We need a 48 V lithium battery box that hangs on the wall, for installers who fit solar systems in houses with no floor to spare. It feeds a separate inverter, which takes 40 to 60 V and draws up to 90 A for hours. I want at least 4.5 kWh in a box, and customers must be able to add more later, up to eight in parallel on one inverter. Purchasing has a contract for lithium iron phosphate cells, so build on those: 3.2 V, 100 Ah, 149 x 52 x 115 mm, 1.95 kg, with two M6 studs 110 mm apart on the 149 x 52 face. They thicken by up to 2% over their life.

It hangs on concrete walls in garages and hallways, at 0 to 40 °C, where people brush past. So it has to be silent, with no sharp corners, and IP20. Keep it within 550 mm wide, 900 high and 260 out from the wall, everything included. Two people hang it without a hoist, so 65 kg filled at most, and the mounting must hold four times the box's weight. Installers bring 35 or 50 mm² cables with M8 tube lugs. They should connect them without opening the box, and the cables should leave out of sight behind it. Data goes over RJ45, CAN or RS485. The owner reads the charge and wakes the box from the front, and a fitter must be able to change the fuse or the main electronics from the front with the box still on the wall. We ship it filled, so it has to pass the UN 38.3 transport tests.

Plan for 3,000 a year. Without the cells it should cost us no more than €450 to make, with the tooling spread over the first two years.

## Design

## What the inverter and the cells settle

The inverter's 40 to 60 V window fixes the cell count. The cells run from 2.5 to 3.65 V. Fifteen would fall to 37.5 V and seventeen would reach 62 V. Sixteen in series give 40 to 58.4 V, and 16 x 3.2 V x 100 Ah = 5.12 kWh. I rate the current path at 100 A.

The other load cases:

- **Weight:** the design mass is 54.2 kg, and a piece-by-piece estimate gives about 58 kg. Four times 58 kg is 2.3 kN, so the mounting's proof load is 2.4 kN.
- **Transport shock:** UN 38.3 asks for √(30,000/54.2) = 23.5 g. Eight cells then push with 15.6 kg x 23.5 x 9.81 = 3.6 kN.
- **Heat:** 12 mΩ in all at 100 A makes 120 W.

## Sixteen cells and a fitter at the front

With foam between them, the cells stack at a pitch of 54.7 mm.

| Layout | Size | Verdict |
|---|---|---|
| One column of sixteen, poles forward | 880 high before any electronics | Leaves 20 of the 900 |
| Two tiers of eight, standing, poles up | 442 wide, 149 deep | Fits, but the upper tier hides the lower poles from the fitter |
| Two columns of eight, poles forward | 398 wide, 442 high, 115 deep | Chosen: every pole nut faces the cover |

The cells lie on a shelf 34 above the bottom, and the stacks end at 476. The management board and fuse sit above them, and the terminals at the top.

## Cells that swell, and cells that try to leave

Each column has nine polyurethane pads, 3 thick and fitted at 2.7. Down to half thickness they absorb 9 x 1.2 = 10.8 mm, or 2.6% of the cells. At 300 kPa on 143 x 109 mm that makes 4.7 kN.

The case skin would bulge under this force. Instead, four bay walls tie a compression plate to the shelf, so the force stays inside. A flat 2 mm plate, on walls 153 apart, would see 96 N·m / 77 mm³ = 1,250 MPa. A hat-shaped rib on plate and shelf brings that to about 110 MPa.

In a forward shock a lipped channel, 56 x 22 x 1.5, holds each column. The moment is 1.8 kN x 126 mm = 226 N·m. At a vent slot the section has about 0.72 cm³, which gives some 313 MPa. S235 would yield, so the bar is S355. This is a static sum, without the bar's own spring.

## Cables that vanish behind the box

Glands underneath would mean opening the case to connect. Terminals on a flat top would show their cables. So the top has a recess, 40 deep and open to the rear, where lugs slide in flat. Each pole has two M8 terminals, and the spare one feeds the next box.

This sets the gap to the wall. A lug of 52, a bend of 42 inner radius and a 14 mm cable need 108. The pins stand 113 from the wall, which puts the case 60 off it. The cables then turn down through ways of 50 x 35 between the wall channels.

Each terminal has a hinged cover with a snap latch, and a soft plug for an unused cable way.

## Hanging it without seeing the hooks

Keyhole slots would make two people find hidden screw heads with 58 kg in their hands. A hanger with a lip 324 wide only has to be lowered over a wall bracket, within about 12 of its middle. The lip slopes at 30° and draws the case to the wall, while two tapered tongues centre it. Two M5 bolts lock it from above. Four channels carry the bracket, with one M8 anchor each, so each anchor takes 600 N of shear at proof load, besides its share of the pull. The handles lie at 572 to 602 high, above the cells, so the box hangs upright in the hands.

## 100 A in silence

A contactor clicks and draws holding current. Sixteen MOSFETs, eight each way, switch the minus line instead. At 2 mΩ each they add 0.5 mΩ, or 5 W, and nearly 9 W when hot. Heat leaves through 1.2 m² of skin and slots in the back, with no fan. At 8 W/m²K the skin runs about 12 K above the room, and the cells hotter still.

The series bars are 22 x 2 copper: 2.3 A/mm² in the body and 3.2 beside a stud's slot. A raised middle lets them give as the cells swell. The fuse is rated 125 A and breaks 50 kA. Seven neighbours at 5 kA each could feed 35 kA into a fault.

## What €450 and 3,000 a year allow

Tooling is spread over 6,000 boxes, so every €6,000 of it adds €1 to each. Large single pieces are therefore laser-cut or turret-punched and folded, and press dies go to pieces that come in fours or more and to the small copper bars with four bends.

| Pieces | Material | Process, and what it asks |
|---|---|---|
| Shell, top cap, recess tray, lips, pockets, interface plate and its bracket | Steel DC01 | Laser, fold (cap and interface plate stay flat), weld, powder coat; reliefs at bends |
| Four shell corners | Steel DC01, 1.5 | Pressed in a form die, then welded in |
| Front cover | Steel DC01, 1.2 | Turret-punched, dimpled and folded |
| Shelf, ribs | S235 | Laser, fold |
| Compression plate, hold-down bars, hanger, bracket | S355 | Laser, fold |
| Four bay walls, four wall channels | S355 | Compound die, fold |
| Electronics plate | Galvanised DX51D | Laser, fold; no paint |
| Series, bridge and BMS bars | Copper, tinned | Progressive die |
| Terminal links | Copper, tinned | Laser, one fold |
| Terminal pins | Copper, tinned | Turned |
| Terminal bodies; covers; plugs | PA6-GF30 V0; PC V0; TPE | Injection moulded with draft; bodies moulded round the pins |
| Cell liners; cell pads and strips | G10; foam | Routed; die-cut |
| Fascia, display pane, cover liner; thermal pad | PC; silicone | Die-cut |
| Circuit boards | FR4 | Placed and soldered |
| Heat sink | Aluminium 6063 | Skived |

Cells, fuse, insulators, display, button, lugs, caps, buffers, anchors and fasteners are bought.

## Closing the string last

1. Weld and coat the case, then fit hanger, buffers and liners.
2. Stack cells and pads from the bottom, and screw down the compression plate.
3. Fit hold-down bars, sensing boards, the electronics and the interface plate.
4. Fit the main cables, leaving the fuse's outlet open.
5. Fit the series bars, capping each nut once it is tight. The bridge between the columns comes last.
6. Plug in the sensing leads, close the fuse's outlet, and fit the cover.

For service, the inverter is cut off from solar and mains, the MOSFETs of every box in parallel are switched off, and then the outside cables come off, because inverter and neighbours would keep the fuse's outlet live. Then that outlet opens, and after it the sensing plugs come out. The bridge is no service link.

## Check against the brief

| Target | Verdict |
|---|---|
| 4.5 kWh | Met: 5.12 nominal |
| 40 to 60 V | Met at rest: 40 to 58.4. Under load the path's drop takes the terminals below 40, so the firmware must cut off above 2.5 V a cell |
| 90 A for hours | Rated 100 A, but one box lasts only 1.1 hours at 90 A, so longer runs need boxes in parallel; temperatures to be tested |
| Eight in parallel | Fuse rating met, 35 of 50 kA; charge sharing to be tested |
| Swelling of 2% | Met by the pads' travel, 2.6%; their force to be tested |
| 550 x 900 x 260 | Met: 491.4 wide, 802 high (under 860 with terminal covers open), 233 from wall to button |
| 65 kg | Met: 54.2 by design, about 58 by estimate |
| Four times its weight | To be tested at 2.4 kN, once the bracket's notch is worked out |
| 0 to 40 °C | Not shown: about 52 °C at the skin, against a charging limit of 55 for the hotter cells. Their temperature must be worked out, then tested; if it passes 55, the charging current must fall in the heat |
| Silent, no sharp corners | Met in normal running, once the welded seams are dressed: no fan or contactor; R25 corners, straight front edges bent to a radius of 2.4 |
| IP20 | To be tested with a finger probe at the terminals |
| M8 lugs, hidden cables, case shut | Met for cables up to 14 thick that bend to 42 inside: 108 of 113 used |
| RJ45, CAN or RS485 | Sockets provided; firmware still to be written |
| Charge and waking at the front | Display and button provided; same firmware |
| Fuse and main electronics from the front | Met for the fuse and management board once the outside cables are unbolted; the cover's screws need screwdriver room on all four sides |
| UN 38.3 | To be tested, after the hold-down bars are settled |
| €450 | Not costed: parts, labour and tooling must be added up before release. Large pieces without dies, and press dies only for repeated pieces and small bent copper bars, serve it |

Weak spots:

- The hold-down bars have only 12% in hand to yield, while a half-sine shock can load a springy bar up to about 1.8 times the static sum. They need a deeper or thicker section, unless a dynamic sum clears them.
- I expect the bracket to be closer still to yield at one notch. Its stress at proof load is to be calculated, and the notch rounded or the sheet thickened if it yields.
- The steel that restrains the cells makes the box heavier to lift.
- The communication board comes out upward, with the outside cables off. Whether it counts as main electronics is still to be asked of the buyer.
- The charge limiter and charger wake-up are unproven. Ratings of MOSFETs, fuse and foam need checking against data sheets before ordering.

design.py (build123d, millimetres) builds the pieces and their assembly, and ends with product, the parts list, where each made piece names the folder of its shop programs. Its other words: bodies: what moves as one, the first standing still; joins: how the copies of a body hold; joints: a tree, each at 0 in the pose drawn; after: joints that move first; holds_by: the pair that keeps a setting, or hand, or load; loose: taken away before the rest moves; stops: copies that meet at the end of a range; cables: drawn only; order: each copy with the way it comes from, and how far; show: about six seconds of the product at work; stands: false if it is held, hung or bolted down; mounted: what a wall, door or bench holds; in_place: wound, tied or threaded where it sits; limbs: a latch, tab or flap that bends as part of its piece; yearly: how many are made in a year; spec: the ratings, loads, sizes and flows of such a product; tools: tool points with their payload; harnesses: wires and cables with their ends, holds and runs, cut to length. Part 1 of 3:

FILE: design.py
"""Wall-mounted 48 V lithium battery box: sixteen LiFePO4 cells of 100 Ah in series, 51.2 V, 100 A."""
import math

from build123d import *


# ---- Case. The front face lies on y = 0.
WIDTH, DEPTH, HEIGHT, CORNER = 491, 170, 800, 25
COVER_T, SHEET, HEAVY = 1.2, 1.5, 2  # steel gauges, each bent at a radius of its thickness
RIM, RIM_GAP, SEAM = 20, 0.5, 0.3  # the cover's rim, its gap to the shell, the gap of a butt seam
RELIEF = 1.5 * SHEET  # at a box's corner, from the inner faces
MID_Z, BACK_Y, SHELL_Y = HEIGHT / 2, DEPTH - SHEET, RIM + RIM_GAP
SIDE_X, ARC_X, ARC_Z = WIDTH / 2 - SHEET, WIDTH / 2 - CORNER, HEIGHT / 2 - CORNER
RECESS_W, RECESS_Y = 352, 57
DECK_Z = HEIGHT - 40  # top of the interface plate
TRAY_Z = DECK_Z - SHEET
HANDLE_W, HANDLE_H, HANDLE_Y, HANDLE_Z = 80, 30, 95, 587
HEM = 12  # folded grip edge
POCKET_REAR = 163  # the pocket runs on behind its opening
POCKET_W, POCKET_H, POCKET_D, POCKET_EAR = 116, 62, 30, 14
POCKET_Y, POCKET_Z = POCKET_REAR - POCKET_W / 2, HANDLE_Z - HANDLE_H / 2 - 2 * SHEET + POCKET_H / 2
SCREW_PITCH, SCREW_Y, SCREW_HEAD, SCREW_HOLE = 175, 10, 7.5, 5  # countersunk M4 round the rim
SIDE_SCREWS, END_SCREWS = 5, 3
LIP_T, LIP_FRONT, LIP_REAR, LIP_RETURN, LIP_SHORT = COVER_T, 2, 33.5, 8, 15
COVER_PROUD = 0.2  # over the shell on each side, so that its rim passes the lips by 0.5
DIMPLE_H = SHEET + COVER_PROUD - COVER_T  # each screw's seat is dimpled inward across that gap, and bears on the lip
WELD_NUT = (7, 2.9, 0.7)  # DIN 928 M4: across flats, height as welded, corners; its mouth lies 1.15 behind the screw's cone
COVER_INSET, COVER_RELIEF = COVER_T + 0.2, 2.5 * COVER_T  # from its outer faces: the edges of a corner's seam, and the ends of a bend's relief
CORNER_EASE = (0.7, 8)  # the rim's edge falls back where it leaves the bend, for the notching punch; the corner's weld fills it
SLOT_L, SLOT_W, SLOT_PITCH, SLOT_COUNT = 28, 3, 8, 8  # air and vent gas slots in the back
SLOT_FIELDS = [(x, z) for x in (-220, 220) for z in (170, 700)]
M3, M4, M5, M6, M8 = 3, 4, 5, 6, 8
CLEAR = {M3: 3.4, M4: 4.5, M5: 5.5, M6: 6.6, M8: 9}  # clearance holes
CLINCH = {M4: (5.4, 7.9, 2), M5: (6.4, 8.7, 2), M6: (8.7, 11, 4)}  # clinch nuts: hole, body, height
STANDOFF_D, STANDOFF_H, BOARD_HOLE, BOARD_T = 4.2, 10, 3.2, 1.6
LIGHTENING_R, TIP_R = 8, 3  # corners of the openings that lighten the inner plates, and of flanges
WASHER_T, SPRING_T, RING_T = 1.6, {M6: 1.6, M8: 2}, 0.8  # plain and spring washers, a small ring terminal

# ---- Front
FASCIA_D, FILM = 170, 0.5
WINDOW_W, WINDOW_H = 65, 36
OPENING_W, OPENING_H, OPENING_R, PANE_T, PANE_PLAY = 74, 45, 2, COVER_T, 0.5  # takes the display's pane and frame behind the fascia
BUTTON_DROP, BUTTON_D, BUTTON_HOLE, BUTTON_TRAVEL = 47, 22, 22.4, 3  # 22 mm device in a 22.4 mm hole
BUTTON_HEAD, BUTTON_HEAD_H, BUTTON_BEVEL, BUTTON_CAP, CAP_PROUD, CAP_PLAY = 25, 2.2, 1.5, 19, 0.3, 0.1
BUTTON_L, BUTTON_TAB, BUTTON_TAB_PITCH = 30, (0.5, 2.8, 7), 5.5
LCD_W, LCD_H, LCD_FRAME, LCD_VIEW = 80, 60, (70, 41, 7.6), (64, 35)  # 128 x 64 module, whose dots cover 57.6 x 28.8
LCD_HOLE_X, LCD_HOLE_Z, LCD_PINS, LCD_PITCH = 37, 27, 20, 2.54
LCD_HOLES = [(i * LCD_HOLE_X, j * LCD_HOLE_Z) for i in (-1, 1) for j in (-1, 1)]
LCD_PIN_1 = (-(LCD_PINS - 1) * LCD_PITCH / 2, LCD_HOLE_Z)  # the pads are at the pack's potential, and lie 9 from the earthed screws
LCD_STUD_D, LCD_STUD_L, LCD_STUD_BORE, LCD_STUD_THREAD = 5, 8, 6, 5  # tapped, so that no thread stands out toward the cells' poles
STUD_FOOT, STUD_RIM = 1, 0.75  # the flange of a weld stud
LCD_Y = COVER_T + LCD_STUD_L
COVER_LINER_W, COVER_LINER_H, COVER_LINER_Z = 380, 640, 355  # before the cells and the management board
LINER_OPENING, LINER_OPENING_Z, COVER_LINER_R = (105, 117), MID_Z - 12, 5  # round display and button
BOND_X, BOND_Z = 215, 500  # studs of the cover's earth wire
EARTH_X, EARTH_Z = -70, DECK_Z + 20  # earth bolt in the recess

# ---- Cells and their restraint
CELL_L, CELL_T, CELL_H, ROWS = 149, 52, 115, 8
POLE_PITCH, POLE_D, POLE_H, POLE_STUD, LID_T = 110, 16, 4, 12, 2
VENT_L, VENT_W = 22, 14
LINER, STRIP, STRIP_FITTED = 0.5, 3, 2.1  # foam is drawn free
PAD, PAD_FITTED = 3, 2.7  # as new; down to half their thickness, a column's nine pads take 10.8 of swelling
END_LINER = 1  # the upper ones are also shims: their gauge is picked to the measured stack, for the pads' squeeze; one gauge is drawn
PITCH = CELL_T + PAD_FITTED
STACK = ROWS * PITCH + PAD_FITTED + 2 * END_LINER
SHELF_Z, COLUMNS = 34, (-100, 100)
STACK_Z, PLATE_Z = SHELF_Z + STACK / 2, SHELF_Z + STACK
ROW_Z = [(k - (ROWS - 1) / 2) * PITCH for k in range(ROWS)]  # from the middle of the stack
CELL_Y = BACK_Y - LINER
LID_Y = CELL_Y - CELL_H
POLE_Y, BAY_Y = LID_Y - POLE_H, LID_Y - STRIP_FITTED
BAY_W, BAY_D, WALL_T, WALL_FLANGE, SHELF_W = 153, 115, 2.5, 22, 398
SHELF_REAR, SHELF_FOOT, PLATE_REAR = 24, 16, 16  # flanges; the foot has 14 of flat for spot welds of 6
SHELF_WELDS, SHELF_WELD_D, SHELF_WELD_PITCH = 8, 8, 50  # plug welds through the shell's back; each takes 270 N of the proof load
SHELF_WELD_Z = SHELF_Z - HEAVY - SHELF_REAR / 2  # amid the flat of the rear flange
SHELF_WINDOW, SHELF_WINDOW_X = (52, 10), (-160, -34, 34, 160)  # in its front wall; they let air and powder under the shelf
RIB_Y, RIB_W, RIB_CROWN, RIB_H = 110, 54, 26, 18  # hat sections on shelf and compression plate, against the cells' swelling
LINER_PLAY, PAD_INSET = 1, 3
WALL_WINDOW, WALL_WINDOW_PITCH, WALL_WINDOWS = (84, 124), 137, 3
WALLS = [(x + side * BAY_W / 2, side) for x in COLUMNS for side in (-1, 1)]
WALL_NUT_X, WALL_NUT_Y = 13.5, (RIB_Y - 35, RIB_Y + 35)
PILOT_D, PILOT_Y = 4, (62, RIB_Y)  # pins through these holes place each wall for welding: on the shelf below, and in the jig above
CLAMP_BOLTS = [(x + side * WALL_NUT_X, y) for x, side in WALLS for y in WALL_NUT_Y]
BAR_W, BAR_H, BAR_BOLT_X, BAR_BOLT_IN, BAR_END, BAR_SLOT, VENT_PLAY = 56, 22, 18, 14, 9, (8, 6), 1
BAR_LIP, BAR_BEVEL = 10, 12
BAR_BOLTS = [(side * BAR_BOLT_X, end * (STACK / 2 + BAR_BOLT_IN)) for end in (-1, 1) for side in (-1, 1)]
BAR_NUT_X = [x + side * BAR_BOLT_X for x in COLUMNS for side in (-1, 1)]
STRIP_W, STRIP_X = 10, 19
SENSE_W, SENSE_L, SENSE_KEY, SENSE_RISE, SENSE_END = 44, 454, 10, 25, 209
SENSE_HOLES = [(0, v) for v in (-SENSE_END, -2 * PITCH, 0, 2 * PITCH, SENSE_END)]
LEAD_U, LEAD_V, LEAD_Y, LEAD_L = 10, 14, 13, 80  # a lead's pad, from its cell's vent, the crest of its bow, and its length
BUS_W, BUS_T, BUS_HUMP, BUS_CROWN, BUS_CORNER, BUS_SLOT = 22, 2, 4, 12, 3, 8
SHRINK_T, BUS_BARE = 0.4, 10  # heat-shrink sleeves: their wall, and how far from a pole they end
POLE_WASHER, POLE_SPRING = (6.4, 14, 1.2), (6.4, 14, 1.5)  # the conical one is 2 high when free, and is drawn pressed flat
INNER_X = COLUMNS[1] - POLE_PITCH / 2
BOTTOM_CELL_Z = STACK_Z + ROW_Z[0]
# Cells in series order, down the left column and up the right one: x, z, side of the plus pole
CELLS = [(x, STACK_Z + z, math.copysign(1, x) * (-1) ** k) for x, rows in zip(COLUMNS, (ROW_Z[::-1], ROW_Z)) for k, z in enumerate(rows)]
SERIES = [(x + plus * POLE_PITCH / 2, z, b[1]) for (x, z, plus), b in zip(CELLS, CELLS[1:]) if b[0] == x]
SENSED_CELLS, THERMISTOR_X, THERMISTOR = (2, 6, 11, 15), 36, (6, 12, 3)
# Voltage taps B0 to B16: the first cell's minus pole, then each plus pole. The cell's x and z, and the pole's side.
CELL_TAPS = [(*CELLS[0][:2], -CELLS[0][2]), *CELLS]
# Thermistors T1 to T4, on the inner side of their cells
PROBES = {n: (*CELLS[k - 1][:2], -math.copysign(1, CELLS[k - 1][0])) for n, k in enumerate(SENSED_CELLS, 1)}
SENSING = {"A": (range(ROWS + 1), (1, 2)), "B": (range(ROWS + 1, 2 * ROWS + 1), (3, 4))}  # each board's taps and thermistors
# Pins of the sensing plugs at the management board, JST XH; their numbers of ways differ, so they can't be exchanged
SENSE_PINS = {name: [f"B{k}" for k in taps] + [net for n in probes for net in (f"T{n}", "GND")] for name, (taps, probes) in SENSING.items()}
CELL_PINS = SENSE_PINS | {"B": [*SENSE_PINS["B"], None, "SUPPLY"]}  # at the sensing boards; B also feeds the management board

# ---- Management board and fuse
MOUNT_X, MOUNT_Z, MOUNT_W, MOUNT_H, MOUNT_RISE, MOUNT_FOOT = -17, 603, 372, 142, 13.5, 20
MOUNT_Y = BACK_Y - MOUNT_RISE
MOUNT_STUDS = [(MOUNT_X + x, MOUNT_Z + side * (MOUNT_H / 2 + 11)) for x in (-170, 170) for side in (-1, 1)]
MOUNT_WINDOW, MOUNT_WINDOW_X = (126, 100), (-122, 28)
BMS_U, BMS_V, BMS_T, BMS_X, BMS_Z = (-162, 150), (-50, 76), 2, -45, 590  # the board's edges lie so far from its datum
BMS_Y = MOUNT_Y + SHEET - STANDOFF_H
BMS_HOLES = [(u, v) for u in (-145, -5, 46, 145) for v in (BMS_V[0] + 5, BMS_V[1] - 5)]
HEADER_X, SUPPLY_X, HEADER_V = 25, 52, 44  # the sensing and supply headers lie below the datum, the cover's and the ribbon's above it
# Pins of the cover's plug, and where each goes: to the display (ST7920, serial; pin 15 low selects that), then to the button
DISPLAY_PINS = {1: "GND", 2: "+5V", 4: "LCD_CS", 5: "LCD_DATA", 6: "LCD_CLOCK", 15: "GND", 17: "LCD_RESET", 19: "+5V", 20: "LCD_LIGHT"}
COVER_PINS = [*DISPLAY_PINS.values(), "KEY", "GND"]
POWER_U, POWER_V = -77, 2  # middle of the switch stage
FETS = [(POWER_U + (k - 3.5) * 14, POWER_V + row * 8, -90 * row) for row in (-1, 1) for k in range(8)]
FET_H = 4.4
TAP_L, TAP_W, TAP_H, TAP_BRIDGE, TAP_V = 120, 18, 12, 30, (-38, 38)  # B- and P- bars
SINK_W, SINK_BASE, SINK_GAP, FIN, FIN_H, FIN_PITCH, FINS = 45, 4, 6, 1, 21, 7, 20
SINK_L = (FINS - 1) * FIN_PITCH + FIN
SINK_HOLES = [(side * (FINS / 2 - 1) * FIN_PITCH, v) for side in (-1, 1) for v in (-10.5, 10.5)]
THERMAL_PAD = (110, 26, 2)
FUSE_X, FUSE_PITCH, FUSE_W, FUSE_T, POST_H, POST_THREAD = 140, 61, 20, 3, 40, 14  # bolts as for strip fuse 61, M8
POST_Z = (BMS_Z - FUSE_PITCH / 2, BMS_Z + FUSE_PITCH / 2)
FUSE_Y = MOUNT_Y - POST_H
LUG_W, LUG_T, LUG_REACH, LUG_TUBE, LUG_BORE, LUG_BARREL = 14, 2, 27, 9, 7, 13  # 25 mm2
LUG_AXIS, LUG_SLEEVE, LUG_LEAN = 5, 21, 20  # the barrel's height, its sleeve's length, and how far the outlet cables' lugs turn to each other
CLIP_D, CLIP_W, CLIP_T, CLIP_LEGS, CLIP_BEND, CLIP_REACH, CLIP_END = 9, 12, 0.8, 1.8, 1.5, 13, 19  # P-clips of the pack's two cables
CLIP_LINER, CLIP_LINER_W, CLIP_LINER_RUN, CLIP_LINER_ARC = 1.5, 14.4, 5, 283
CLIP_AXIS, CLIP_BOLT_X, CLIP_Z = CLIP_D / 2 + CLIP_LINER + CLIP_T, INNER_X - CLIP_REACH, PLATE_Z + BAR_BOLT_IN
CLIP_RUN = CLIP_Z - (STACK_Z + ROW_Z[-1] + LUG_REACH) + 0.1  # of cable, from a top cell's lug to its clip

# ---- Terminals: about the pin's axis, from the top of the interface plate
TERMINAL_X, TERMINAL_PITCH, TERMINAL_Y = 122, 35, 117
TERMINALS = [side * TERMINAL_X + k * TERMINAL_PITCH / 2 for side in (-1, 1) for k in (-1, 1)]
HOOD_W, HOOD_FRONT, HOOD_REAR, HOOD_H, HOOD_WALL, HOOD_EDGE = 30, -15, 14, HEIGHT - DECK_Z, 1.6, 2
HINGE_Y, HINGE_Z, HINGE_R, HINGE_W, HINGE_REAR = 20.5, 39, 3, 18, 28
HOOD_RIB_T, HOOD_RIB_H, HOOD_RIB_PITCH = 1.3, 6.4, 7  # under the roof and its neck
TAIL_Z = HINGE_Z + HINGE_R - HOOD_WALL  # underside of the cover's tail, behind its knuckle
HINGE_PIN, HINGE_PIN_L, HINGE_PLAY, HINGE_SLOT, HOOD_OPEN = 3, 16, 0.2, 11.8, 144
WAY_W, WAY_SILL, WAY_TOP, WAY_GABLE, WAY_R = 20.5, 7, 31, 5, 2  # the cable's way under the hinge passes a sleeved tube lug M8 of 50 mm2
CHEEK_X, CHEEK_REAR = 13, 23.5  # the walls beside that way
BLANK_L, BLANK_WALL, BLANK_TIGHT, BLANK_TAB = 9, 1.5, 0.3, (12, 10)  # the soft plug that shuts it until a cable is fitted
FLANGE_W, FLANGE_L, FLANGE_T, FLANGE_R, FLANGE_SCREWS = 34, 83, 3, 4, (-36, 34)
BOSS_D, BOSS_UP, BOSS_DOWN = 22, 12, 26  # the pin stands 2 proud at each end, where the mould seals on it
ROOT_R, DRAFT, SHUT_OFF = 1, 0.6, 3  # the mouldings' inside corners, their draft, and the lean where steel shuts on steel
LATCH_W, LATCH_SLIT, LATCH_FOOT, LATCH_ROOT, LATCH_BEND = 17, 2.2, 5, 28, 6  # the springy tab in the cover's front
TOE_H, EYE_W, EYE_TOP = 2.4, 5.2, 15  # the bar across the tab's eye
PULL_Y, PULL_Z, PULL_REACH = -18.5, 17, 15  # that bar rises before the hook to a lip, under which a fingertip has 14 of room
HOOK_W, HOOK_TIP, HOOK_NECK, HOOK_LEAD, HOOK_RAMP = 4, -17.8, -13.2, 2.8, 20  # the body's hook catches 2.1 over the bar, on a ramp
HOOK_Z = LATCH_FOOT + TOE_H  # of that ramp, in the plane of the cover's front
PIN_D, PIN_L, PIN_TOP, PIN_EDGE, PIN_THREAD, PIN_CORE, PIN_DRILL, DRILL_POINT = 16, 42, 14, 0.3, 15, 6.8, 18.5, 140
WAIST_D, WAIST_FLOOR, WAIST_L, KNURL = 14, 2, 7, (5, 15)  # the waist holds the pin in the body, a knurl on each side keys it
LINK_W, LINK_T, LINK_FRONT, LINK_REAR, LINK_DROP, LINK_LEG, LINK_BEVEL = 58, 3, -20, 11, 24, 36, 14
LINK_Z = DECK_Z + PIN_TOP - PIN_L

# ---- Interface plate and communication board
DECK_W, DECK_D, DECK_Y = 346, 107, 114.5
HATCH_W, HATCH_D, HATCH_R = 314, 82, 4
DECK_SCREWS = [(x, DECK_Y + y) for x in (-165, -55, 55, 165) for y in (-47, 47)]
COMMS_L, COMMS_W, COMMS_Y = 168, 66, 126  # its parts face the front, the sockets' mouths up
COMMS_Z = TRAY_Z - 1 - COMMS_W / 2
COMMS_BRACKET_L, COMMS_FLANGE, COMMS_WINDOW, COMMS_WINDOW_V = 172, 15, (136, 26), -10
COMMS_HOLES = [(-79, 11), (-79, -28), (79, 11), (79, -28), (-37, 11), (28, 11)]
# Openings: x, height over the board's face, width, depth
DATA_PORTS = [(1 + 18 * k, 6.8, 16.2, 14.6) for k in range(5)]  # RJ45: RS485, CAN, RS232, link in, link out
PEG_PITCH, PEG_DROP = 11.43, 7.62  # an RJ45 socket's two pegs, below its mouth
CONTACT_PORT, ADDRESS_PORT = (-16, 3.9, 14, 8.8), (-31.5, 4.5, 13, 10)
RESET_PORT, LAMP_PORTS, PORT_D = (-44, 4), [(-80 + 5.5 * k, 6) for k in range(6)], 3.8  # lamps: run, alarm, four for the charge
# Pins of the ribbon between the management and communication boards, whose headers both lie at RIBBON_X
RIBBON_X = 24
RIBBON_PINS = ["RESET_KEY", "SDA", "SCL", "GND", "+5V", "+5V", "GND", "INV_RX", "INV_DE", "INV_TX",
               "GND", "CAN_RX", "CAN_TX", "GND", "PC_RX", "PC_TX", "GND", "LINK_RX", "LINK_DE", "LINK_TX"]

# ---- Signal wiring
RING_REACH, RING_BARREL, TAP_TUBE, BOND_TUBE = 14, 5, 3.4, 4  # ring terminals of the taps and of the cover's earth wire
TIE_BASE, TIE_BASE_T, TIE_SADDLE, TIE_H, TIE_SLOT = 19, 1.6, 9, 4.4, (4, 1.6)  # self-adhesive mounts for cable ties
SENSE_TIE_X, COVER_TIE_X, COVER_TIE_Z = 80, -15, (475, 540)
COVER_LOOP, COVER_LOOP_WAY = 400, ([-20, 15, 690], [-25, 45, 740], [-25, 75, 670])  # the slack of the cover's harness stands before the communication board
BOND_LOOP, BOND_SAG = 420, 185  # that of its earth wire hangs beside the cell bay

# ---- Hanging
# The wall lies 113 behind the terminal pins. A cable of 50 mm2 takes 108: its lug 52, an inner radius of 42, and its diameter of 14.
WALL_Y, BRACKET_Y, RAIL_Y, RAIL_Z = DEPTH + 60, DEPTH + 25, DEPTH + 11, 724
HANGER_W, HANGER_H, HANGER_REACH, HANG_PLAY = 390, 66, 19, 0.5
CLEAT_W, CLEAT_LEAN, CLEAT_RELIEF, TONGUE_PLAY = 324, 30, 3, 3  # the hanger's sloping lip, and the room before each tongue
NOSE_W, NOSE_PLAY = 60, 2  # the middle of the hanger's flat runs on toward the wall, as its stop
HANGER_PITCH, HANGER_BOLT_DROP = 85, 22
HANGER_BOLTS = [(HANGER_PITCH * k, RAIL_Z - HANGER_BOLT_DROP) for k in range(-2, 3)]
HANGER_WINDOW, HANGER_WINDOW_DROP = (64, 24), 44  # between the bolts, and below them
TONGUES, TONGUE_W, TONGUE_H, TONGUE_ROOT, TONGUE_TAPER = (-120, 120), 50, 26, 6, 30
RAIL_W, RAIL_H, BRACKET_H = 336, 22, 80
LOCK_W, LOCK_REACH, LOCK_SLOT = 23, 19, 10  # the tabs at the bracket's ends, onto which the hanger is bolted from above
LOCK_X, LOCK_Y = (HANGER_W - LOCK_W) / 2, BRACKET_Y - 11.5
# Four upright channels keep the bracket off the wall; behind each pair of terminals they leave the cables a way down of 50 x 35
CHANNEL_W, CHANNEL_TOP, CHANNEL_RAMP, DUCT_W = 32, 28, 18, 50
CHANNELS = [side * TERMINAL_X + k * (DUCT_W + CHANNEL_W) / 2 for side in (-1, 1) for k in (-1, 1)]
CABLE_TIE_SLOT, CABLE_TIE_PITCH, CABLE_TIE_Y, CABLE_TIE_Z = (9, 3), 10, WALL_Y - 17, -2  # a pair in each leg, for a tie round the cable beside it
ANCHOR_RISE, ANCHOR_SLOT = 11, 13  # one row, over the rail and beside the tongues, where a socket reaches
ANCHORS = [(x, RAIL_Z + ANCHOR_RISE) for x in CHANNELS]
BUFFERS, BUFFER_SEAT = [(-215, 90), (215, 90)], 7

# ---- Bought units and small parts
CELL_R, VENT_DEPTH, POLE_NECK = 3, 1, 10
FET_L, FET_W, FET_TAB, FET_TAB_T, FET_LEAD, FET_LEAD_PITCH = 9.2, 10, 5.7, 1.3, (4.8, 0.9, 0.5), 5.08  # TO-263
FUSE_L, FUSE_R, FUSE_HOLE, FUSE_BODY_D, FUSE_BODY_L = 81, 4, 8.6, 25, 27
CAP_WALL, CAP_FREE, CAP_ROOM, CAP_SKIRT_PLAY = 1, 0.9, 3, 0.3  # push-on caps of live nuts and bolts, drawn free at 0.9 of the hexagon
POST_D, POST_GRIP, POST_GRIP_H, POST_FLATS = 32, 40, 16, 8
LUG_NECK, LUG_TAPER, LUG_FLOOR, EYE_PLAY = 6, 6, 3, 0.4
CLIP_HOLE, CLIP_LIP, CLIP_PLAY = 5.3, 2, 0.1
LCD_PIN_HOLE, BEZEL_T, SCREEN_T = 1, 0.5, 6.8
BUTTON_THREAD, BUTTON_BASE = 16, 20
BUFFER_D, BUFFER_TIP_D, BUFFER_R, BUFFER_BORE, BUFFER_WASHER_D, BUFFER_WASHER_T = 40, 34, 2.3, 13, 14.6, 1
ANCHOR_L, ANCHOR_OUT, ANCHOR_NECK, ANCHOR_TIP, ANCHOR_CONE, ANCHOR_CLIP, ANCHOR_CLIP_D = 70, 15, 6, 2, 5, 10, 8.4
WASHER_M6, WASHER_M8, SINK_SPACER = (6.4, 12, WASHER_T), (8.4, 16, WASHER_T), (3.2, 6, SINK_GAP)
SPRING_WASHER = {M6: (6.8, 11.8), M8: (8.8, 14.8)}  # bore and outside, as pressed flat
SPRING_SPLIT, SPRING_SPLIT_LEAN, HINGE_PIN_WALL, HINGE_PIN_EDGE = 0.5, 30, 0.25, 0.1
STUD_L, COVER_SCREW_L = 12, 8

UP, DOWN, FRONT, REAR, RIGHT, LEFT = (0, 0, 0), (180, 0, 0), (90, 0, 0), (-90, 0, 0), (0, 90, 0), (0, -90, 0)
STANDING, HANGING = (Align.CENTER, Align.CENTER, Align.MIN), (Align.CENTER, Align.CENTER, Align.MAX)


def at(x, y, z, facing=UP, spin=0):
    """A place whose z axis faces the given way, turned about it by spin."""
    return Location((x, y, z), facing) * Rot(0, 0, spin)


def folded(plane, t, *path, skin=0):
    """The sketch of a folded sheet: the metal lies to the left of the path, and bends have t as inner radius. skin thickens it on both faces."""
    points = [Vector(p) for p in path]
    ways = [(b - a).normalized() for a, b in zip(points, points[1:])]
    lefts = [Vector(-w.Y, w.X) for w in ways]
    with BuildSketch(plane) as section:
        with BuildLine():
            for k in (0, -1):
                Line(points[k] - lefts[k] * skin, points[k] + lefts[k] * (t + skin))
            for face in (-skin, t + skin):
                last = points[0] + lefts[0] * face
                for corner, a, b, na, nb in zip(points[1:], ways, ways[1:], lefts, lefts[1:]):
                    turn = math.atan2(a.cross(b).Z, a.dot(b))
                    radius = 2 * t if turn > 0 else -t
                    centre = corner - a * radius * math.tan(turn / 2) + na * radius
                    bend = ThreePointArc(*[centre - n * (radius - face) for n in (na, (na + nb).normalized(), nb)])
                    if (bend @ 0 - last).length > 1e-6:
                        Line(last, bend @ 0)
                    last = bend @ 1
                Line(last, points[-1] + lefts[-1] * face)
        make_face()
    return section.sketch


def corners(sheet, t):
    """The edges that run through a sheet's thickness, at the corners of its outline."""
    return sheet.edges().filter_by(lambda e: math.isclose(e.length, t, abs_tol=1e-4))


def about(half, middle=0):
    return middle - half, middle + half


# ======== Welded case


def make_shell():
    edge, relief = WIDTH / 2, 2.5 * SHEET
    grip = HANDLE_Z + HANDLE_H / 2
    with BuildPart() as shell:
        with BuildSketch(Plane.XZ.offset(-DEPTH)):
            with Locations((0, MID_Z)):
                RectangleRounded(2 * SIDE_X, HEIGHT - 2 * SHEET, CORNER - SHEET)
            with Locations((-edge, MID_Z), (edge, MID_Z)):
                Rectangle(2 * relief, 2 * (ARC_Z + SHEET), mode=Mode.SUBTRACT)
            Rectangle(2 * (ARC_X + SHEET), 2 * relief, mode=Mode.SUBTRACT)
            with Locations((0, HEIGHT)):
                RectangleRounded(RECESS_W, 2 * (HEIGHT - TRAY_Z), SHEET, mode=Mode.SUBTRACT)
        extrude(amount=SHEET)
        for hand in (1, -1):
            side = [(hand * edge, SHELL_Y), (hand * edge, DEPTH), (hand * (edge - relief), DEPTH)]
            extrude(folded(Plane.XY.offset(MID_Z), SHEET, *side[::hand]), ARC_Z, both=True)
        extrude(folded(Plane.YZ, SHEET, (SHELL_Y, 0), (DEPTH, 0), (DEPTH, relief)), ARC_X, both=True)
        # Handle openings, their upper edges hemmed inward
        with BuildSketch(Plane.YZ), Locations((HANDLE_Y, HANDLE_Z + relief / 2)):
            Rectangle(HANDLE_W, HANDLE_H + relief)
        extrude(amount=edge, both=True, mode=Mode.SUBTRACT)
        for hand in (1, -1):
            inner = hand * (edge - 4 * SHEET)
            hem = [(inner, grip + HEM), (inner, grip), (hand * edge, grip), (hand * edge, grip + relief)]
            extrude(folded(Plane.XZ.offset(-HANDLE_Y), SHEET, *hem[::hand]), HANDLE_W / 2 - SHEET, both=True)
        with BuildSketch(Plane.XZ.offset(-DEPTH)):
            with Locations(*HANGER_BOLTS, *BUFFERS):
                Circle(CLINCH[M6][0] / 2)
            with Locations(*MOUNT_STUDS, (BOND_X, BOND_Z)):
                Circle(M5 / 2)
            with Locations((0, SHELF_WELD_Z)), GridLocations(SHELF_WELD_PITCH, 0, SHELF_WELDS, 1):
                Circle(SHELF_WELD_D / 2)
            with Locations(*SLOT_FIELDS), GridLocations(0, SLOT_PITCH, 1, SLOT_COUNT):
                SlotOverall(SLOT_L, SLOT_W)
        extrude(amount=SHEET, mode=Mode.SUBTRACT)
    return shell.part


def make_shell_corner():
    """A quarter of a tube about the y axis, its crown toward +z."""
    with BuildPart() as corner:
        with BuildSketch(Plane.XZ):
            Circle(CORNER)
            Circle(CORNER - SHEET, mode=Mode.SUBTRACT)
            Polygon((0, 0), (CORNER, CORNER), (-CORNER, CORNER), align=None, mode=Mode.INTERSECT)
        extrude(amount=DEPTH - SHELL_Y)
    return corner.part


def make_top_cap():
    with BuildPart() as cap:
        with BuildSketch(), Locations((0, DEPTH)):
            Rectangle(2 * ARC_X, DEPTH - SHELL_Y, align=(Align.CENTER, Align.MAX))
            Rectangle(RECESS_W, DEPTH - RECESS_Y, align=(Align.CENTER, Align.MAX), mode=Mode.SUBTRACT)
        extrude(amount=SHEET)
    return cap.part


def make_recess_tray():
    half, top = RECESS_W / 2, HEIGHT - SHEET - TRAY_Z
    with BuildPart() as tray:
        extrude(folded(Plane.XZ.offset(-BACK_Y), SHEET, (half, top), (half, 0), (-half, 0), (-half, top)), BACK_Y - RECESS_Y - SEAM)
        with Locations((0, RECESS_Y)):
            Box(WIDTH, 2 * RELIEF, 2 * RELIEF, mode=Mode.SUBTRACT)  # room for the front wall's bend
        extrude(folded(Plane.YZ, SHEET, (RECESS_Y + RELIEF, 0), (RECESS_Y, 0), (RECESS_Y, top)), half - SEAM, both=True)
        with Locations((-half, RECESS_Y), (half, RECESS_Y)):
            Box(2 * RELIEF, 2 * RELIEF, 2 * RELIEF, mode=Mode.SUBTRACT)
        with BuildSketch():
            with Locations((0, DECK_Y)):
                RectangleRounded(HATCH_W, HATCH_D, HATCH_R)
            with Locations(*DECK_SCREWS):
                Circle(CLINCH[M4][0] / 2)
        extrude(amount=-SHEET, mode=Mode.SUBTRACT)
        with Locations(at(EARTH_X, RECESS_Y, EARTH_Z - TRAY_Z, REAR)):
            Hole(CLINCH[M6][0] / 2, SHEET)
    return tray.part


def lip(length, screws):
    """An angle with the cover's nuts behind it, its outer face on z = 0. Its rounded nose leads the cover's dimples on, and the shell's free edge springs to suit.
    The four are spot-welded while screwed to a gauge frame that has the cover's size and holes."""
    with BuildPart() as angle:
        extrude(folded(Plane.YZ, LIP_T, (LIP_REAR, 0), (LIP_FRONT, 0), (LIP_FRONT, -LIP_RETURN)), length / 2, both=True)
        with Locations((0, SCREW_Y)), GridLocations(SCREW_PITCH, 0, screws, 1):
            Hole(SCREW_HOLE / 2)
    return angle.part


def make_side_lip():
    return lip(2 * (ARC_Z - LIP_SHORT), SIDE_SCREWS)


def make_end_lip():
    return lip(2 * (ARC_X - LIP_SHORT), END_SCREWS)


def make_handle_pocket():
    """Its ears lie on z = 0, against the shell's side; x is upright in the case."""
    u, v, floor = POCKET_H / 2, POCKET_W / 2, SHEET - POCKET_D
    with BuildPart() as pocket:
        extrude(folded(Plane.XZ, SHEET, (u + POCKET_EAR, 0), (u, 0), (u, floor), (-u, floor), (-u, 0), (-u - POCKET_EAR, 0)), v - SEAM, both=True)
        with Locations((0, -v, floor), (0, v, floor)):
            Box(2 * POCKET_H, 2 * RELIEF, 2 * RELIEF, mode=Mode.SUBTRACT)  # room for the end walls' bends
        for hand in (1, -1):
            end = [(hand * v, 0), (hand * v, floor), (hand * (v - RELIEF), floor)]
            extrude(folded(Plane.YZ, SHEET, *end[::hand]), u - SEAM, both=True)
        with Locations((0, 0, floor)), GridLocations(POCKET_H, POCKET_W, 2, 2):
            Box(2 * RELIEF, 2 * RELIEF, 2 * RELIEF, mode=Mode.SUBTRACT)
    return pocket.part


def make_cell_shelf():
    """Its top lies on z = 0. The front wall's foot is spot-welded to the shell's bottom; the rear flange is plug-welded from outside."""
    foot = SHEET + HEAVY - SHELF_Z
    with BuildPart() as shelf:
        extrude(folded(Plane.YZ, HEAVY, (BACK_Y, -SHELF_REAR), (BACK_Y, 0), (BAY_Y, 0), (BAY_Y, foot), (BAY_Y - SHELF_FOOT, foot)), SHELF_W / 2, both=True)
        with Locations(*[at(x, BAY_Y, -BAR_BOLT_IN, FRONT) for x in BAR_NUT_X]):
            Hole(CLINCH[M5][0] / 2, HEAVY)
        with BuildSketch(Plane.XZ.offset(-BAY_Y)), Locations(*[(x, foot / 2) for x in SHELF_WINDOW_X]):
            SlotOverall(*SHELF_WINDOW)
        extrude(amount=-HEAVY, mode=Mode.SUBTRACT)
        with Locations(*[(x + side * WALL_NUT_X, y) for x, side in WALLS for y in PILOT_Y]):
            Hole(PILOT_D / 2, HEAVY)
    return shelf.part


def make_stack_rib():
    """A hat section whose feet lie on z = 0."""
    foot, crown = RIB_W / 2, RIB_CROWN / 2
    with BuildPart() as rib:
        path = [(foot, SHEET), (crown, SHEET), (crown, RIB_H), (-crown, RIB_H), (-crown, SHEET), (-foot, SHEET)]
        extrude(folded(Plane.YZ, SHEET, *path), SHELF_W / 2, both=True)
    return rib.part


def make_bay_wall():
    """The face toward the cells lies on x = 0; all three flanges point away from them. A pair bears 6.5 kN of swelling without a set."""
    end, relief = STACK / 2, 3 * WALL_T
    with BuildPart() as wall:
        extrude(folded(Plane.XZ.offset(relief - BACK_Y), WALL_T, (WALL_FLANGE, end), (0, end), (0, -end), (WALL_FLANGE, -end)), BAY_D - relief)
        extrude(folded(Plane.XY, WALL_T, (WALL_FLANGE, BACK_Y), (0, BACK_Y), (0, BACK_Y - relief)), end - relief, both=True)
        fillet(corners(wall, WALL_T).group_by(Axis.X)[-1], TIP_R)
        with BuildSketch(Plane.YZ):
            with Locations((BACK_Y - BAY_D / 2, 0)), GridLocations(0, WALL_WINDOW_PITCH, 1, WALL_WINDOWS):
                RectangleRounded(*WALL_WINDOW, LIGHTENING_R)
        extrude(amount=WALL_T, mode=Mode.SUBTRACT)
        with Locations(*[(WALL_NUT_X, y) for y in WALL_NUT_Y]):
            Hole(CLINCH[M5][0] / 2)  # nuts above, plug welds below
        with Locations(*[(WALL_NUT_X, y) for y in PILOT_Y]):
            Hole(PILOT_D / 2)
    return wall.part


# ======== Front cover


def make_front_cover():
    """About the middle of its outer face. The side flanges run on round the corners, where they are welded."""
    t, u, v, corner = COVER_T, WIDTH / 2 + COVER_PROUD, HEIGHT / 2 + COVER_PROUD, CORNER + COVER_PROUD
    inset, relief = COVER_INSET, COVER_RELIEF
    with BuildPart() as cover:
        with BuildSketch(Plane.XZ):
            RectangleRounded(2 * (u - inset), 2 * (v - inset), corner - inset)
        extrude(amount=-t)
        with BuildSketch(Plane.XZ.offset(-RIM)):
            RectangleRounded(2 * u, 2 * v, corner)
            RectangleRounded(2 * (u - t), 2 * (v - t), corner - t, mode=Mode.SUBTRACT)
            with GridLocations(2 * ARC_X - SEAM, 0, 2, 1):
                Rectangle(SEAM, 2 * v, mode=Mode.SUBTRACT)
        extrude(amount=RIM - inset)
        # The four bends, each between two reliefs
        with BuildSketch(Plane.XZ):
            with GridLocations(2 * u, 0, 2, 1):
                Rectangle(2 * relief, 2 * ARC_Z)
            with GridLocations(0, 2 * v, 1, 2):
                Rectangle(2 * ARC_X, 2 * relief)
        extrude(amount=-relief, mode=Mode.SUBTRACT)
        for hand in (1, -1):
            side = [(hand * (u - relief), 0), (hand * u, 0), (hand * u, relief)]
            extrude(folded(Plane.XY, t, *side[::hand]), ARC_Z - SHEET, both=True)
            end = [(relief, hand * v), (0, hand * v), (0, hand * (v - relief))]
            extrude(folded(Plane.YZ, t, *end[::hand]), ARC_X - SHEET, both=True)
        with BuildSketch(Plane.YZ):
            Polygon((inset, ARC_Z), (inset + CORNER_EASE[0], ARC_Z), (inset, ARC_Z + CORNER_EASE[1]), align=None)
            mirror(about=Plane.XZ)
        extrude(amount=WIDTH, both=True, mode=Mode.SUBTRACT)
        # The screws' seats: dimpled, then countersunk
        with Locations(*[Pos(0, 0, -MID_Z) * seat for seat in COVER_SEATS]):
            with Locations((0, 0, -t)):
                Cone(SCREW_HEAD / 2, SCREW_HEAD / 2 + DIMPLE_H, DIMPLE_H, align=HANGING)
            Cone(SCREW_HEAD / 2, SCREW_HEAD / 2 + DIMPLE_H, DIMPLE_H, align=HANGING, mode=Mode.SUBTRACT)
            CounterSinkHole(SCREW_HOLE / 2, SCREW_HEAD / 2, 2 * t, 90)
        with BuildSketch(Plane.XZ):
            RectangleRounded(OPENING_W, OPENING_H, OPENING_R)
            with Locations((0, -BUTTON_DROP)):
                Circle(BUTTON_HOLE / 2)
        extrude(amount=-t, mode=Mode.SUBTRACT)
    return cover.part


def make_fascia():
    with BuildPart() as fascia:
        with BuildSketch():
            Circle(FASCIA_D / 2)
            RectangleRounded(WINDOW_W, WINDOW_H, 1, mode=Mode.SUBTRACT)
            with Locations((0, -BUTTON_DROP)):
                Circle(BUTTON_HOLE / 2, mode=Mode.SUBTRACT)
        extrude(amount=FILM)
    return fascia.part


def flat(length, width, t, corner=1):
    """A plain cut sheet on z = 0."""
    with BuildPart() as sheet:
        with BuildSketch():
            RectangleRounded(length, width, corner)
        extrude(amount=t)
    return sheet.part


def make_display_pane():
    """A blue filter, stuck behind the fascia's window, which it shuts against dust and fingers."""
    return flat(OPENING_W - 2 * PANE_PLAY, OPENING_H - 2 * PANE_PLAY, PANE_T, OPENING_R)


def make_cover_liner():
    with BuildPart() as liner:
        with BuildSketch():
            RectangleRounded(COVER_LINER_W, COVER_LINER_H, COVER_LINER_R)
            with Locations((0, LINER_OPENING_Z - COVER_LINER_Z)):
                RectangleRounded(*LINER_OPENING, COVER_LINER_R, mode=Mode.SUBTRACT)
        extrude(amount=FILM)
    return liner.part


# ======== Cell restraint and series connection


def make_back_liner():
    return flat(BAY_W - LINER_PLAY, STACK - 2 * LINER_PLAY, LINER)


def make_side_liner():
    """It ends just behind its wall's edge, so that no cell can peel it on the way in."""
    return flat(STACK - 2 * LINER_PLAY, BAY_D - 2 * LINER, LINER)


def make_end_liner():
    return flat(CELL_L, CELL_H, END_LINER)


def make_cell_pad():
    return flat(CELL_L - 2 * PAD_INSET, CELL_H - 2 * PAD_INSET, PAD, PAD_INSET)


def make_foam_strip():
    return flat(STRIP_W, ROWS * CELL_T, STRIP)


def make_compression_plate():
    rear = CELL_Y - LINER
    with BuildPart() as plate:
        extrude(folded(Plane.YZ, HEAVY, (BAY_Y, BAR_BOLT_IN + BAR_END), (BAY_Y, 0), (rear, 0), (rear, PLATE_REAR)), SHELF_W / 2, both=True)
        fillet(corners(plate, HEAVY).sort_by(Axis.Z)[-4:], TIP_R)
        with Locations(*CLAMP_BOLTS):
            Hole(CLEAR[M6] / 2)  # wide, so that the bolts start while the plate still rides on the pads
        with Locations(*[at(x, BAY_Y, BAR_BOLT_IN, FRONT) for x in (*BAR_NUT_X, *about(CLIP_BOLT_X))]):
            Hole(CLINCH[M5][0] / 2, HEAVY)
    return plate.part


def make_hold_down_bar():
    """A lipped channel before a column of cells; it stops them in a shock of 23.5 g (3.6 kN, UN 38.3). The lips end short of the bolts."""
    half, side = BAR_W / 2, BAR_H - 3 * SHEET
    lipped = [(BAR_LIP - half, BAR_H), (-half, BAR_H), (-half, 0), (half, 0), (half, BAR_H), (half - BAR_LIP, BAR_H)]
    with BuildPart() as bar:
        extrude(folded(Plane.XZ, SHEET, (-half, side), (-half, 0), (half, 0), (half, side)), STACK / 2 + BAR_BOLT_IN + BAR_END, both=True)
        chamfer(corners(bar, SHEET).group_by(Axis.Z)[-1], BAR_BEVEL)
        extrude(folded(Plane.XZ, SHEET, *lipped), STACK / 2, both=True)
        with BuildSketch():
            with Locations(*[(0, v) for v in ROW_Z]):
                SlotOverall(VENT_L + 2 * VENT_PLAY, VENT_W + 2 * VENT_PLAY)
            with Locations(*BAR_BOLTS):
                SlotOverall(*BAR_SLOT, rotation=90)
            with Locations(*SENSE_HOLES):
                Circle(STANDOFF_D / 2)
        extrude(amount=SHEET, mode=Mode.SUBTRACT)
    return bar.part


def sensing_board(hand):
    """A bare strip, slotted over the vents; a cut corner tells the two boards apart."""
    with BuildPart() as board:
        with BuildSketch():
            RectangleRounded(SENSE_W, SENSE_L, 2)
            with Locations((hand * SENSE_W / 2, -SENSE_L / 2)):
                Rectangle(SENSE_KEY, SENSE_KEY, rotation=45, mode=Mode.SUBTRACT)
            with Locations(*[(0, v) for v in ROW_Z]):
                SlotOverall(VENT_L, VENT_W, mode=Mode.SUBTRACT)
            with Locations(*SENSE_HOLES):
                Circle(BOARD_HOLE / 2, mode=Mode.SUBTRACT)
        extrude(amount=BOARD_T)
    return board.part


def lead_pad(z, side, way):
    """Where a lead from that side of the cell at z enters its board: taps lie toward the middle (way -1), thermistors toward the end."""
    v = z - STACK_Z
    return side * LEAD_U, v + way * math.copysign(LEAD_V, v)


def make_sensing_board_a():
    return sensing_board(-1)


def make_sensing_board_b():
    return sensing_board(1)


def humped(length, skin=0):
    """The side view of a busbar; the raised middle gives as the cells swell."""
    end, crown = length / 2, BUS_CROWN / 2
    return folded(Plane.XZ, BUS_T, (-end, 0), (-crown - BUS_HUMP, 0), (-crown, BUS_HUMP), (crown, BUS_HUMP), (crown + BUS_HUMP, 0), (end, 0), skin=skin)


def busbar(pitch):
    """For two M6 pole studs."""
    with BuildPart() as bar:
        extrude(humped(pitch + BUS_W), BUS_W / 2, both=True)
        fillet(bar.edges().filter_by(Axis.Z), BUS_CORNER)
        with BuildSketch():
            with GridLocations(pitch, 0, 2, 1):
                SlotOverall(BUS_SLOT, CLEAR[M6])
        extrude(amount=BUS_T, mode=Mode.SUBTRACT)
    return bar.part


def make_busbar_sleeve(pitch):
    """As shrunk onto the bar; it leaves the seats of the nuts bare."""
    with BuildPart() as sleeve:
        extrude(humped(pitch - 2 * BUS_BARE, SHRINK_T), BUS_W / 2 + SHRINK_T, both=True)
        extrude(humped(pitch), BUS_W / 2, both=True, mode=Mode.SUBTRACT)
    return sleeve.part


def make_series_busbar():
    return busbar(PITCH)


def make_bridge_busbar():
    return busbar(2 * INNER_X)


# ======== Management board and fuse


def make_electronics_plate():
    """A hat section; its face lies on z = 0, with y upright in the case."""
    v, foot = MOUNT_H / 2, SHEET - MOUNT_RISE
    path = [(v + MOUNT_FOOT, foot), (v, foot), (v, 0), (-v, 0), (-v, foot), (-v - MOUNT_FOOT, foot)]
    with BuildPart() as plate:
        extrude(folded(Plane.YZ.offset(MOUNT_X), SHEET, *path), MOUNT_W / 2, both=True)
        with BuildSketch():
            with Locations(*[(x, z - MOUNT_Z) for x, z in MOUNT_STUDS]):
                Circle(CLEAR[M6] / 2)
            with Locations((BMS_X, BMS_Z - MOUNT_Z)), Locations(*BMS_HOLES):
                Circle(STANDOFF_D / 2)
            with Locations(*[(FUSE_X, z - MOUNT_Z) for z in POST_Z]):
                Circle(CLEAR[M8] / 2)
            with Locations(*[(x, 0) for x in MOUNT_WINDOW_X]):
                RectangleRounded(*MOUNT_WINDOW, LIGHTENING_R)
        extrude(amount=-MOUNT_RISE, mode=Mode.SUBTRACT)
    return plate.part


def bare_board(us, vs, t, holes):
    with BuildPart() as board:
        with BuildSketch():
            with Locations((us[0], vs[0])):
                RectangleRounded(us[1] - us[0], vs[1] - vs[0], 2, align=Align.MIN)
            with Locations(*holes):
                Circle(BOARD_HOLE / 2, mode=Mode.SUBTRACT)
        extrude(amount=t)
    return board.part


def make_bms_board():
    return bare_board(BMS_U, BMS_V, BMS_T, BMS_HOLES + [(POWER_U + u, POWER_V + v) for u, v in SINK_HOLES])


def make_bms_busbar():
    """Its feet are soldered along the switch stage; the bridge takes a lug M6."""
    end, leg = TAP_L / 2, TAP_BRIDGE / 2
    with BuildPart() as bar:
        extrude(folded(Plane.XZ, BUS_T, (end, BUS_T), (leg, BUS_T), (leg, TAP_H), (-leg, TAP_H), (-leg, BUS_T), (-end, BUS_T)), TAP_W / 2, both=True)
        fillet(bar.edges().filter_by(Axis.Z).filter_by(lambda e: abs(e.center().X) > leg + 1), BUS_CORNER)
        Hole(CLINCH[M6][0] / 2)
    return bar.part


def make_heat_sink():
    """Its fins stand upright in the case, so that the air rises between them."""
    with BuildPart() as sink:
        Box(SINK_L, SINK_W, SINK_BASE, align=STANDING)
        with GridLocations(FIN_PITCH, 0, FINS, 1):
            Box(FIN, SINK_W, SINK_BASE + FIN_H, align=STANDING)
        with Locations(*SINK_HOLES):
            Hole(M3 / 2)
    return sink.part


def make_thermal_pad():
    return flat(*THERMAL_PAD)


# ======== Interface plate and terminals


def make_interface_plate():
    face = COMMS_Y - BOARD_T
    with BuildPart() as plate:
        with BuildSketch():
            with Locations((0, DECK_Y)):
                RectangleRounded(DECK_W, DECK_D, 2)
        extrude(amount=SHEET)
        with BuildSketch():
            with Locations(*DECK_SCREWS):
                Circle(CLEAR[M4] / 2)
            with Locations(*[(x, TERMINAL_Y) for x in TERMINALS]):
                Circle(BOSS_D / 2 + ROOT_R)
                with Locations(*[(0, y) for y in FLANGE_SCREWS]):
                    Circle(CLINCH[M4][0] / 2)
            for x, over, width, depth in (*DATA_PORTS, CONTACT_PORT, ADDRESS_PORT):
                with Locations((x, face - over)):
                    RectangleRounded(width, depth, 0.5)
            with Locations(*[(x, face - over) for x, over in (RESET_PORT, *LAMP_PORTS)]):
                Circle(PORT_D / 2)
        extrude(amount=SHEET, mode=Mode.SUBTRACT)
    return plate.part

def make_board_bracket():
    """In the communication board's frame, its far face on z = 0."""
    top = TRAY_Z - COMMS_Z
    with BuildPart() as bracket:
        extrude(folded(Plane.YZ, SHEET, (top, -COMMS_FLANGE), (top, SHEET), (-top, SHEET)), COMMS_BRACKET_L / 2, both=True)
        with BuildSketch():
            with Locations(*COMMS_HOLES):
                Circle(STANDOFF_D / 2)
            with Locations((0, COMMS_WINDOW_V)):
                RectangleRounded(*COMMS_WINDOW, LIGHTENING_R)
        extrude(amount=SHEET, mode=Mode.SUBTRACT)
    return bracket.part


def make_communication_board():
    pegs = [(u, DECK_Z - PEG_DROP - COMMS_Z) for x, *_ in DATA_PORTS for u in about(PEG_PITCH / 2, x)]
    return bare_board(about(COMMS_L / 2), about(COMMS_W / 2), BOARD_T, COMMS_HOLES + pegs)


def pin_blank():
    """The terminal pin before it is drilled."""
    with BuildPart() as pin:
        with BuildSketch(Plane.XZ):
            Polygon((0, 0), (WAIST_D / 2, 0), (WAIST_D / 2, WAIST_FLOOR / 2), (PIN_D / 2, WAIST_L / 2), (PIN_D / 2, PIN_L / 2), (0, PIN_L / 2), align=None)
            mirror(about=Plane.XZ)
        revolve(axis=Axis.Z)
        chamfer([end.outer_wire().edge() for end in pin.faces().filter_by(Plane.XY)], PIN_EDGE)
    return pin.part


def make_terminal_pin():
    """Alike at both ends, each tapped for the bolt of a lug M8."""
    end, core = PIN_L / 2, PIN_CORE / 2
    with BuildPart() as pin:
        add(pin_blank())
        with BuildSketch(Plane.XZ):
            tip = end - PIN_DRILL - core / math.tan(math.radians(DRILL_POINT / 2))
            Polygon((0, end), (0, tip), (core, end - PIN_DRILL), (core, end - PIN_THREAD), (M8 / 2, end - PIN_THREAD), (M8 / 2, end), align=None)
            mirror(about=Plane.XZ)
        revolve(axis=Axis.Z, mode=Mode.SUBTRACT)
    return pin.part


def leaning(height, angle=DRAFT):
    """How far a drafted face leans over its height."""
    return height * math.tan(math.radians(angle))


def hook_window():
    """The room under the terminal body's hook, open through the flange; its roof is the hook's ramp."""
    lean = leaning(HOOK_Z, SHUT_OFF)
    with BuildPart() as window:
        with BuildSketch(), Locations((0, HOOK_NECK + lean)):
            Rectangle(HOOK_W + 2 * (ROOT_R + lean), HOOK_NECK - HOOK_TIP + 2 * (ROOT_R + lean), align=(Align.CENTER, Align.MAX))
        extrude(amount=BOSS_UP, taper=SHUT_OFF)
        split(bisect_by=Plane(at(0, HOOD_FRONT, HOOK_Z, (-HOOK_RAMP, 0, 0))), keep=Keep.BOTTOM)
        fillet(window.edges().filter_by(lambda e: e.center().Z > ROOT_R), 0.9 * ROOT_R)
    return window.part


def gable(floor, wider):
    """The outline of the cable's way, seen from the wall."""
    with BuildSketch() as way:
        with Locations((0, floor)):
            Rectangle(WAY_W, WAY_TOP - floor, align=(Align.CENTER, Align.MIN))
        chamfer(way.vertices().group_by(Axis.Y)[-1], WAY_GABLE)
        fillet(way.vertices(), WAY_R)
        offset(amount=wider)
    return way.sketch


def cable_way():
    """The room for a lug and its cable, from the terminal's boss rearward; it widens that way."""
    with BuildPart() as way:
        with BuildSketch(Plane.XZ.offset(-BOSS_D / 2 - 1.5 * ROOT_R - FLANGE_L)):
            add(gable(0, leaning(FLANGE_L)))
        extrude(amount=FLANGE_L, taper=DRAFT)
    return way.part


def make_terminal_body():
    """Moulded round the pin. A lug slides in flat between two cheeks, whose ribs carry the hinge; the boss has the hook for the cover's latch."""
    rise = HINGE_Z + HINGE_R - FLANGE_T
    lean = leaning(rise)
    slot, rib, front, back = HINGE_SLOT / 2 - lean, HINGE_W / 2 + lean, HOOD_REAR + SEAM - lean, HINGE_Y - HINGE_R
    with BuildPart() as body:
        with BuildSketch(Plane.XY.offset(FLANGE_T)) as ribs:
            Polygon((slot, front), (HOOD_W / 2 + lean, front), (HOOD_W / 2 + lean, back), (rib, back),
                    (rib, HINGE_REAR + lean), (slot, HINGE_REAR + lean), align=None)
            fillet(ribs.vertices(), ROOT_R)
            mirror(about=Plane.YZ)
        extrude(amount=rise, dir=(0, 0, 1), taper=DRAFT)
        with BuildSketch(Plane.XY.offset(FLANGE_T)) as cheeks:
            with Locations((CHEEK_X + lean, CHEEK_REAR)):
                Rectangle(CHEEK_X - HINGE_SLOT / 2, CHEEK_REAR - front - ROOT_R, align=Align.MAX)
            fillet(cheeks.vertices(), ROOT_R)
            mirror(about=Plane.YZ)
        extrude(amount=WAY_TOP - FLANGE_T, dir=(0, 0, 1), taper=DRAFT)
        add(cable_way(), mode=Mode.SUBTRACT)
        with BuildSketch(Plane.XY.offset(FLANGE_T)), Locations((0, front)):
            Rectangle(WAY_W + 2 * ROOT_R, back - front, align=(Align.CENTER, Align.MIN))
        extrude(amount=WAY_SILL - FLANGE_T, taper=DRAFT)
        with BuildSketch(), Locations((0, sum(FLANGE_SCREWS) / 2)):
            RectangleRounded(FLANGE_W, FLANGE_L, FLANGE_R)
        extrude(amount=FLANGE_T, taper=SHUT_OFF)
        with BuildSketch(Plane.XY.offset(FLANGE_T)) as boss:
            Circle(BOSS_D / 2)
            Rectangle(HOOK_W, -HOOK_TIP, align=(Align.CENTER, Align.MAX))
            fillet(boss.vertices().group_by(Axis.Y)[1], ROOT_R * 2)
            fillet(boss.vertices().group_by(Axis.Y)[0], ROOT_R / 2)
        extrude(amount=BOSS_UP - FLANGE_T, taper=DRAFT)
        Cone(BOSS_D / 2 - leaning(BOSS_DOWN), BOSS_D / 2, BOSS_DOWN, align=HANGING)
        flange = body.faces().filter_by(Plane.XY).filter_by_position(Axis.Z, -ROOT_R, FLANGE_T + ROOT_R)
        fillet([edge for face in flange for root in face.inner_wires() for edge in root.edges()], ROOT_R)
        with BuildSketch(Plane.YZ) as relief:
            with Locations((HINGE_Y, HOOD_H)):
                Rectangle(HINGE_Y, 2 * HINGE_R, align=(Align.MAX, Align.MIN))
            with Locations((HINGE_Y, HINGE_Z)):
                Circle(HINGE_R, mode=Mode.SUBTRACT)
            fillet(relief.vertices().sort_by_distance((back, HOOD_H))[0], ROOT_R)
            with Locations((HOOK_TIP, BOSS_UP)):
                RegularPolygon(HOOK_LEAD, 4)  # the hook's lead-in
        extrude(amount=FLANGE_W / 2, both=True, mode=Mode.SUBTRACT)
        add(hook_window(), mode=Mode.SUBTRACT)
        with Locations((0, 0, PIN_TOP - PIN_L / 2)):
            add(pin_blank(), mode=Mode.SUBTRACT)
        with Locations(*[(0, y) for y in FLANGE_SCREWS]):
            Hole(CLEAR[M4] / 2)
        with Locations(at(0, HINGE_Y, HINGE_Z, RIGHT)):
            Hole(HINGE_PIN / 2)  # for a spring pin ISO 13337
    return body.part


def plug_hollow():
    with BuildPart() as hollow:
        with BuildSketch(Plane.XY.offset(-BLANK_L)):
            add(gable(WAY_SILL, BLANK_TIGHT - BLANK_WALL))
        extrude(amount=BLANK_L, taper=DRAFT)
    return hollow.part
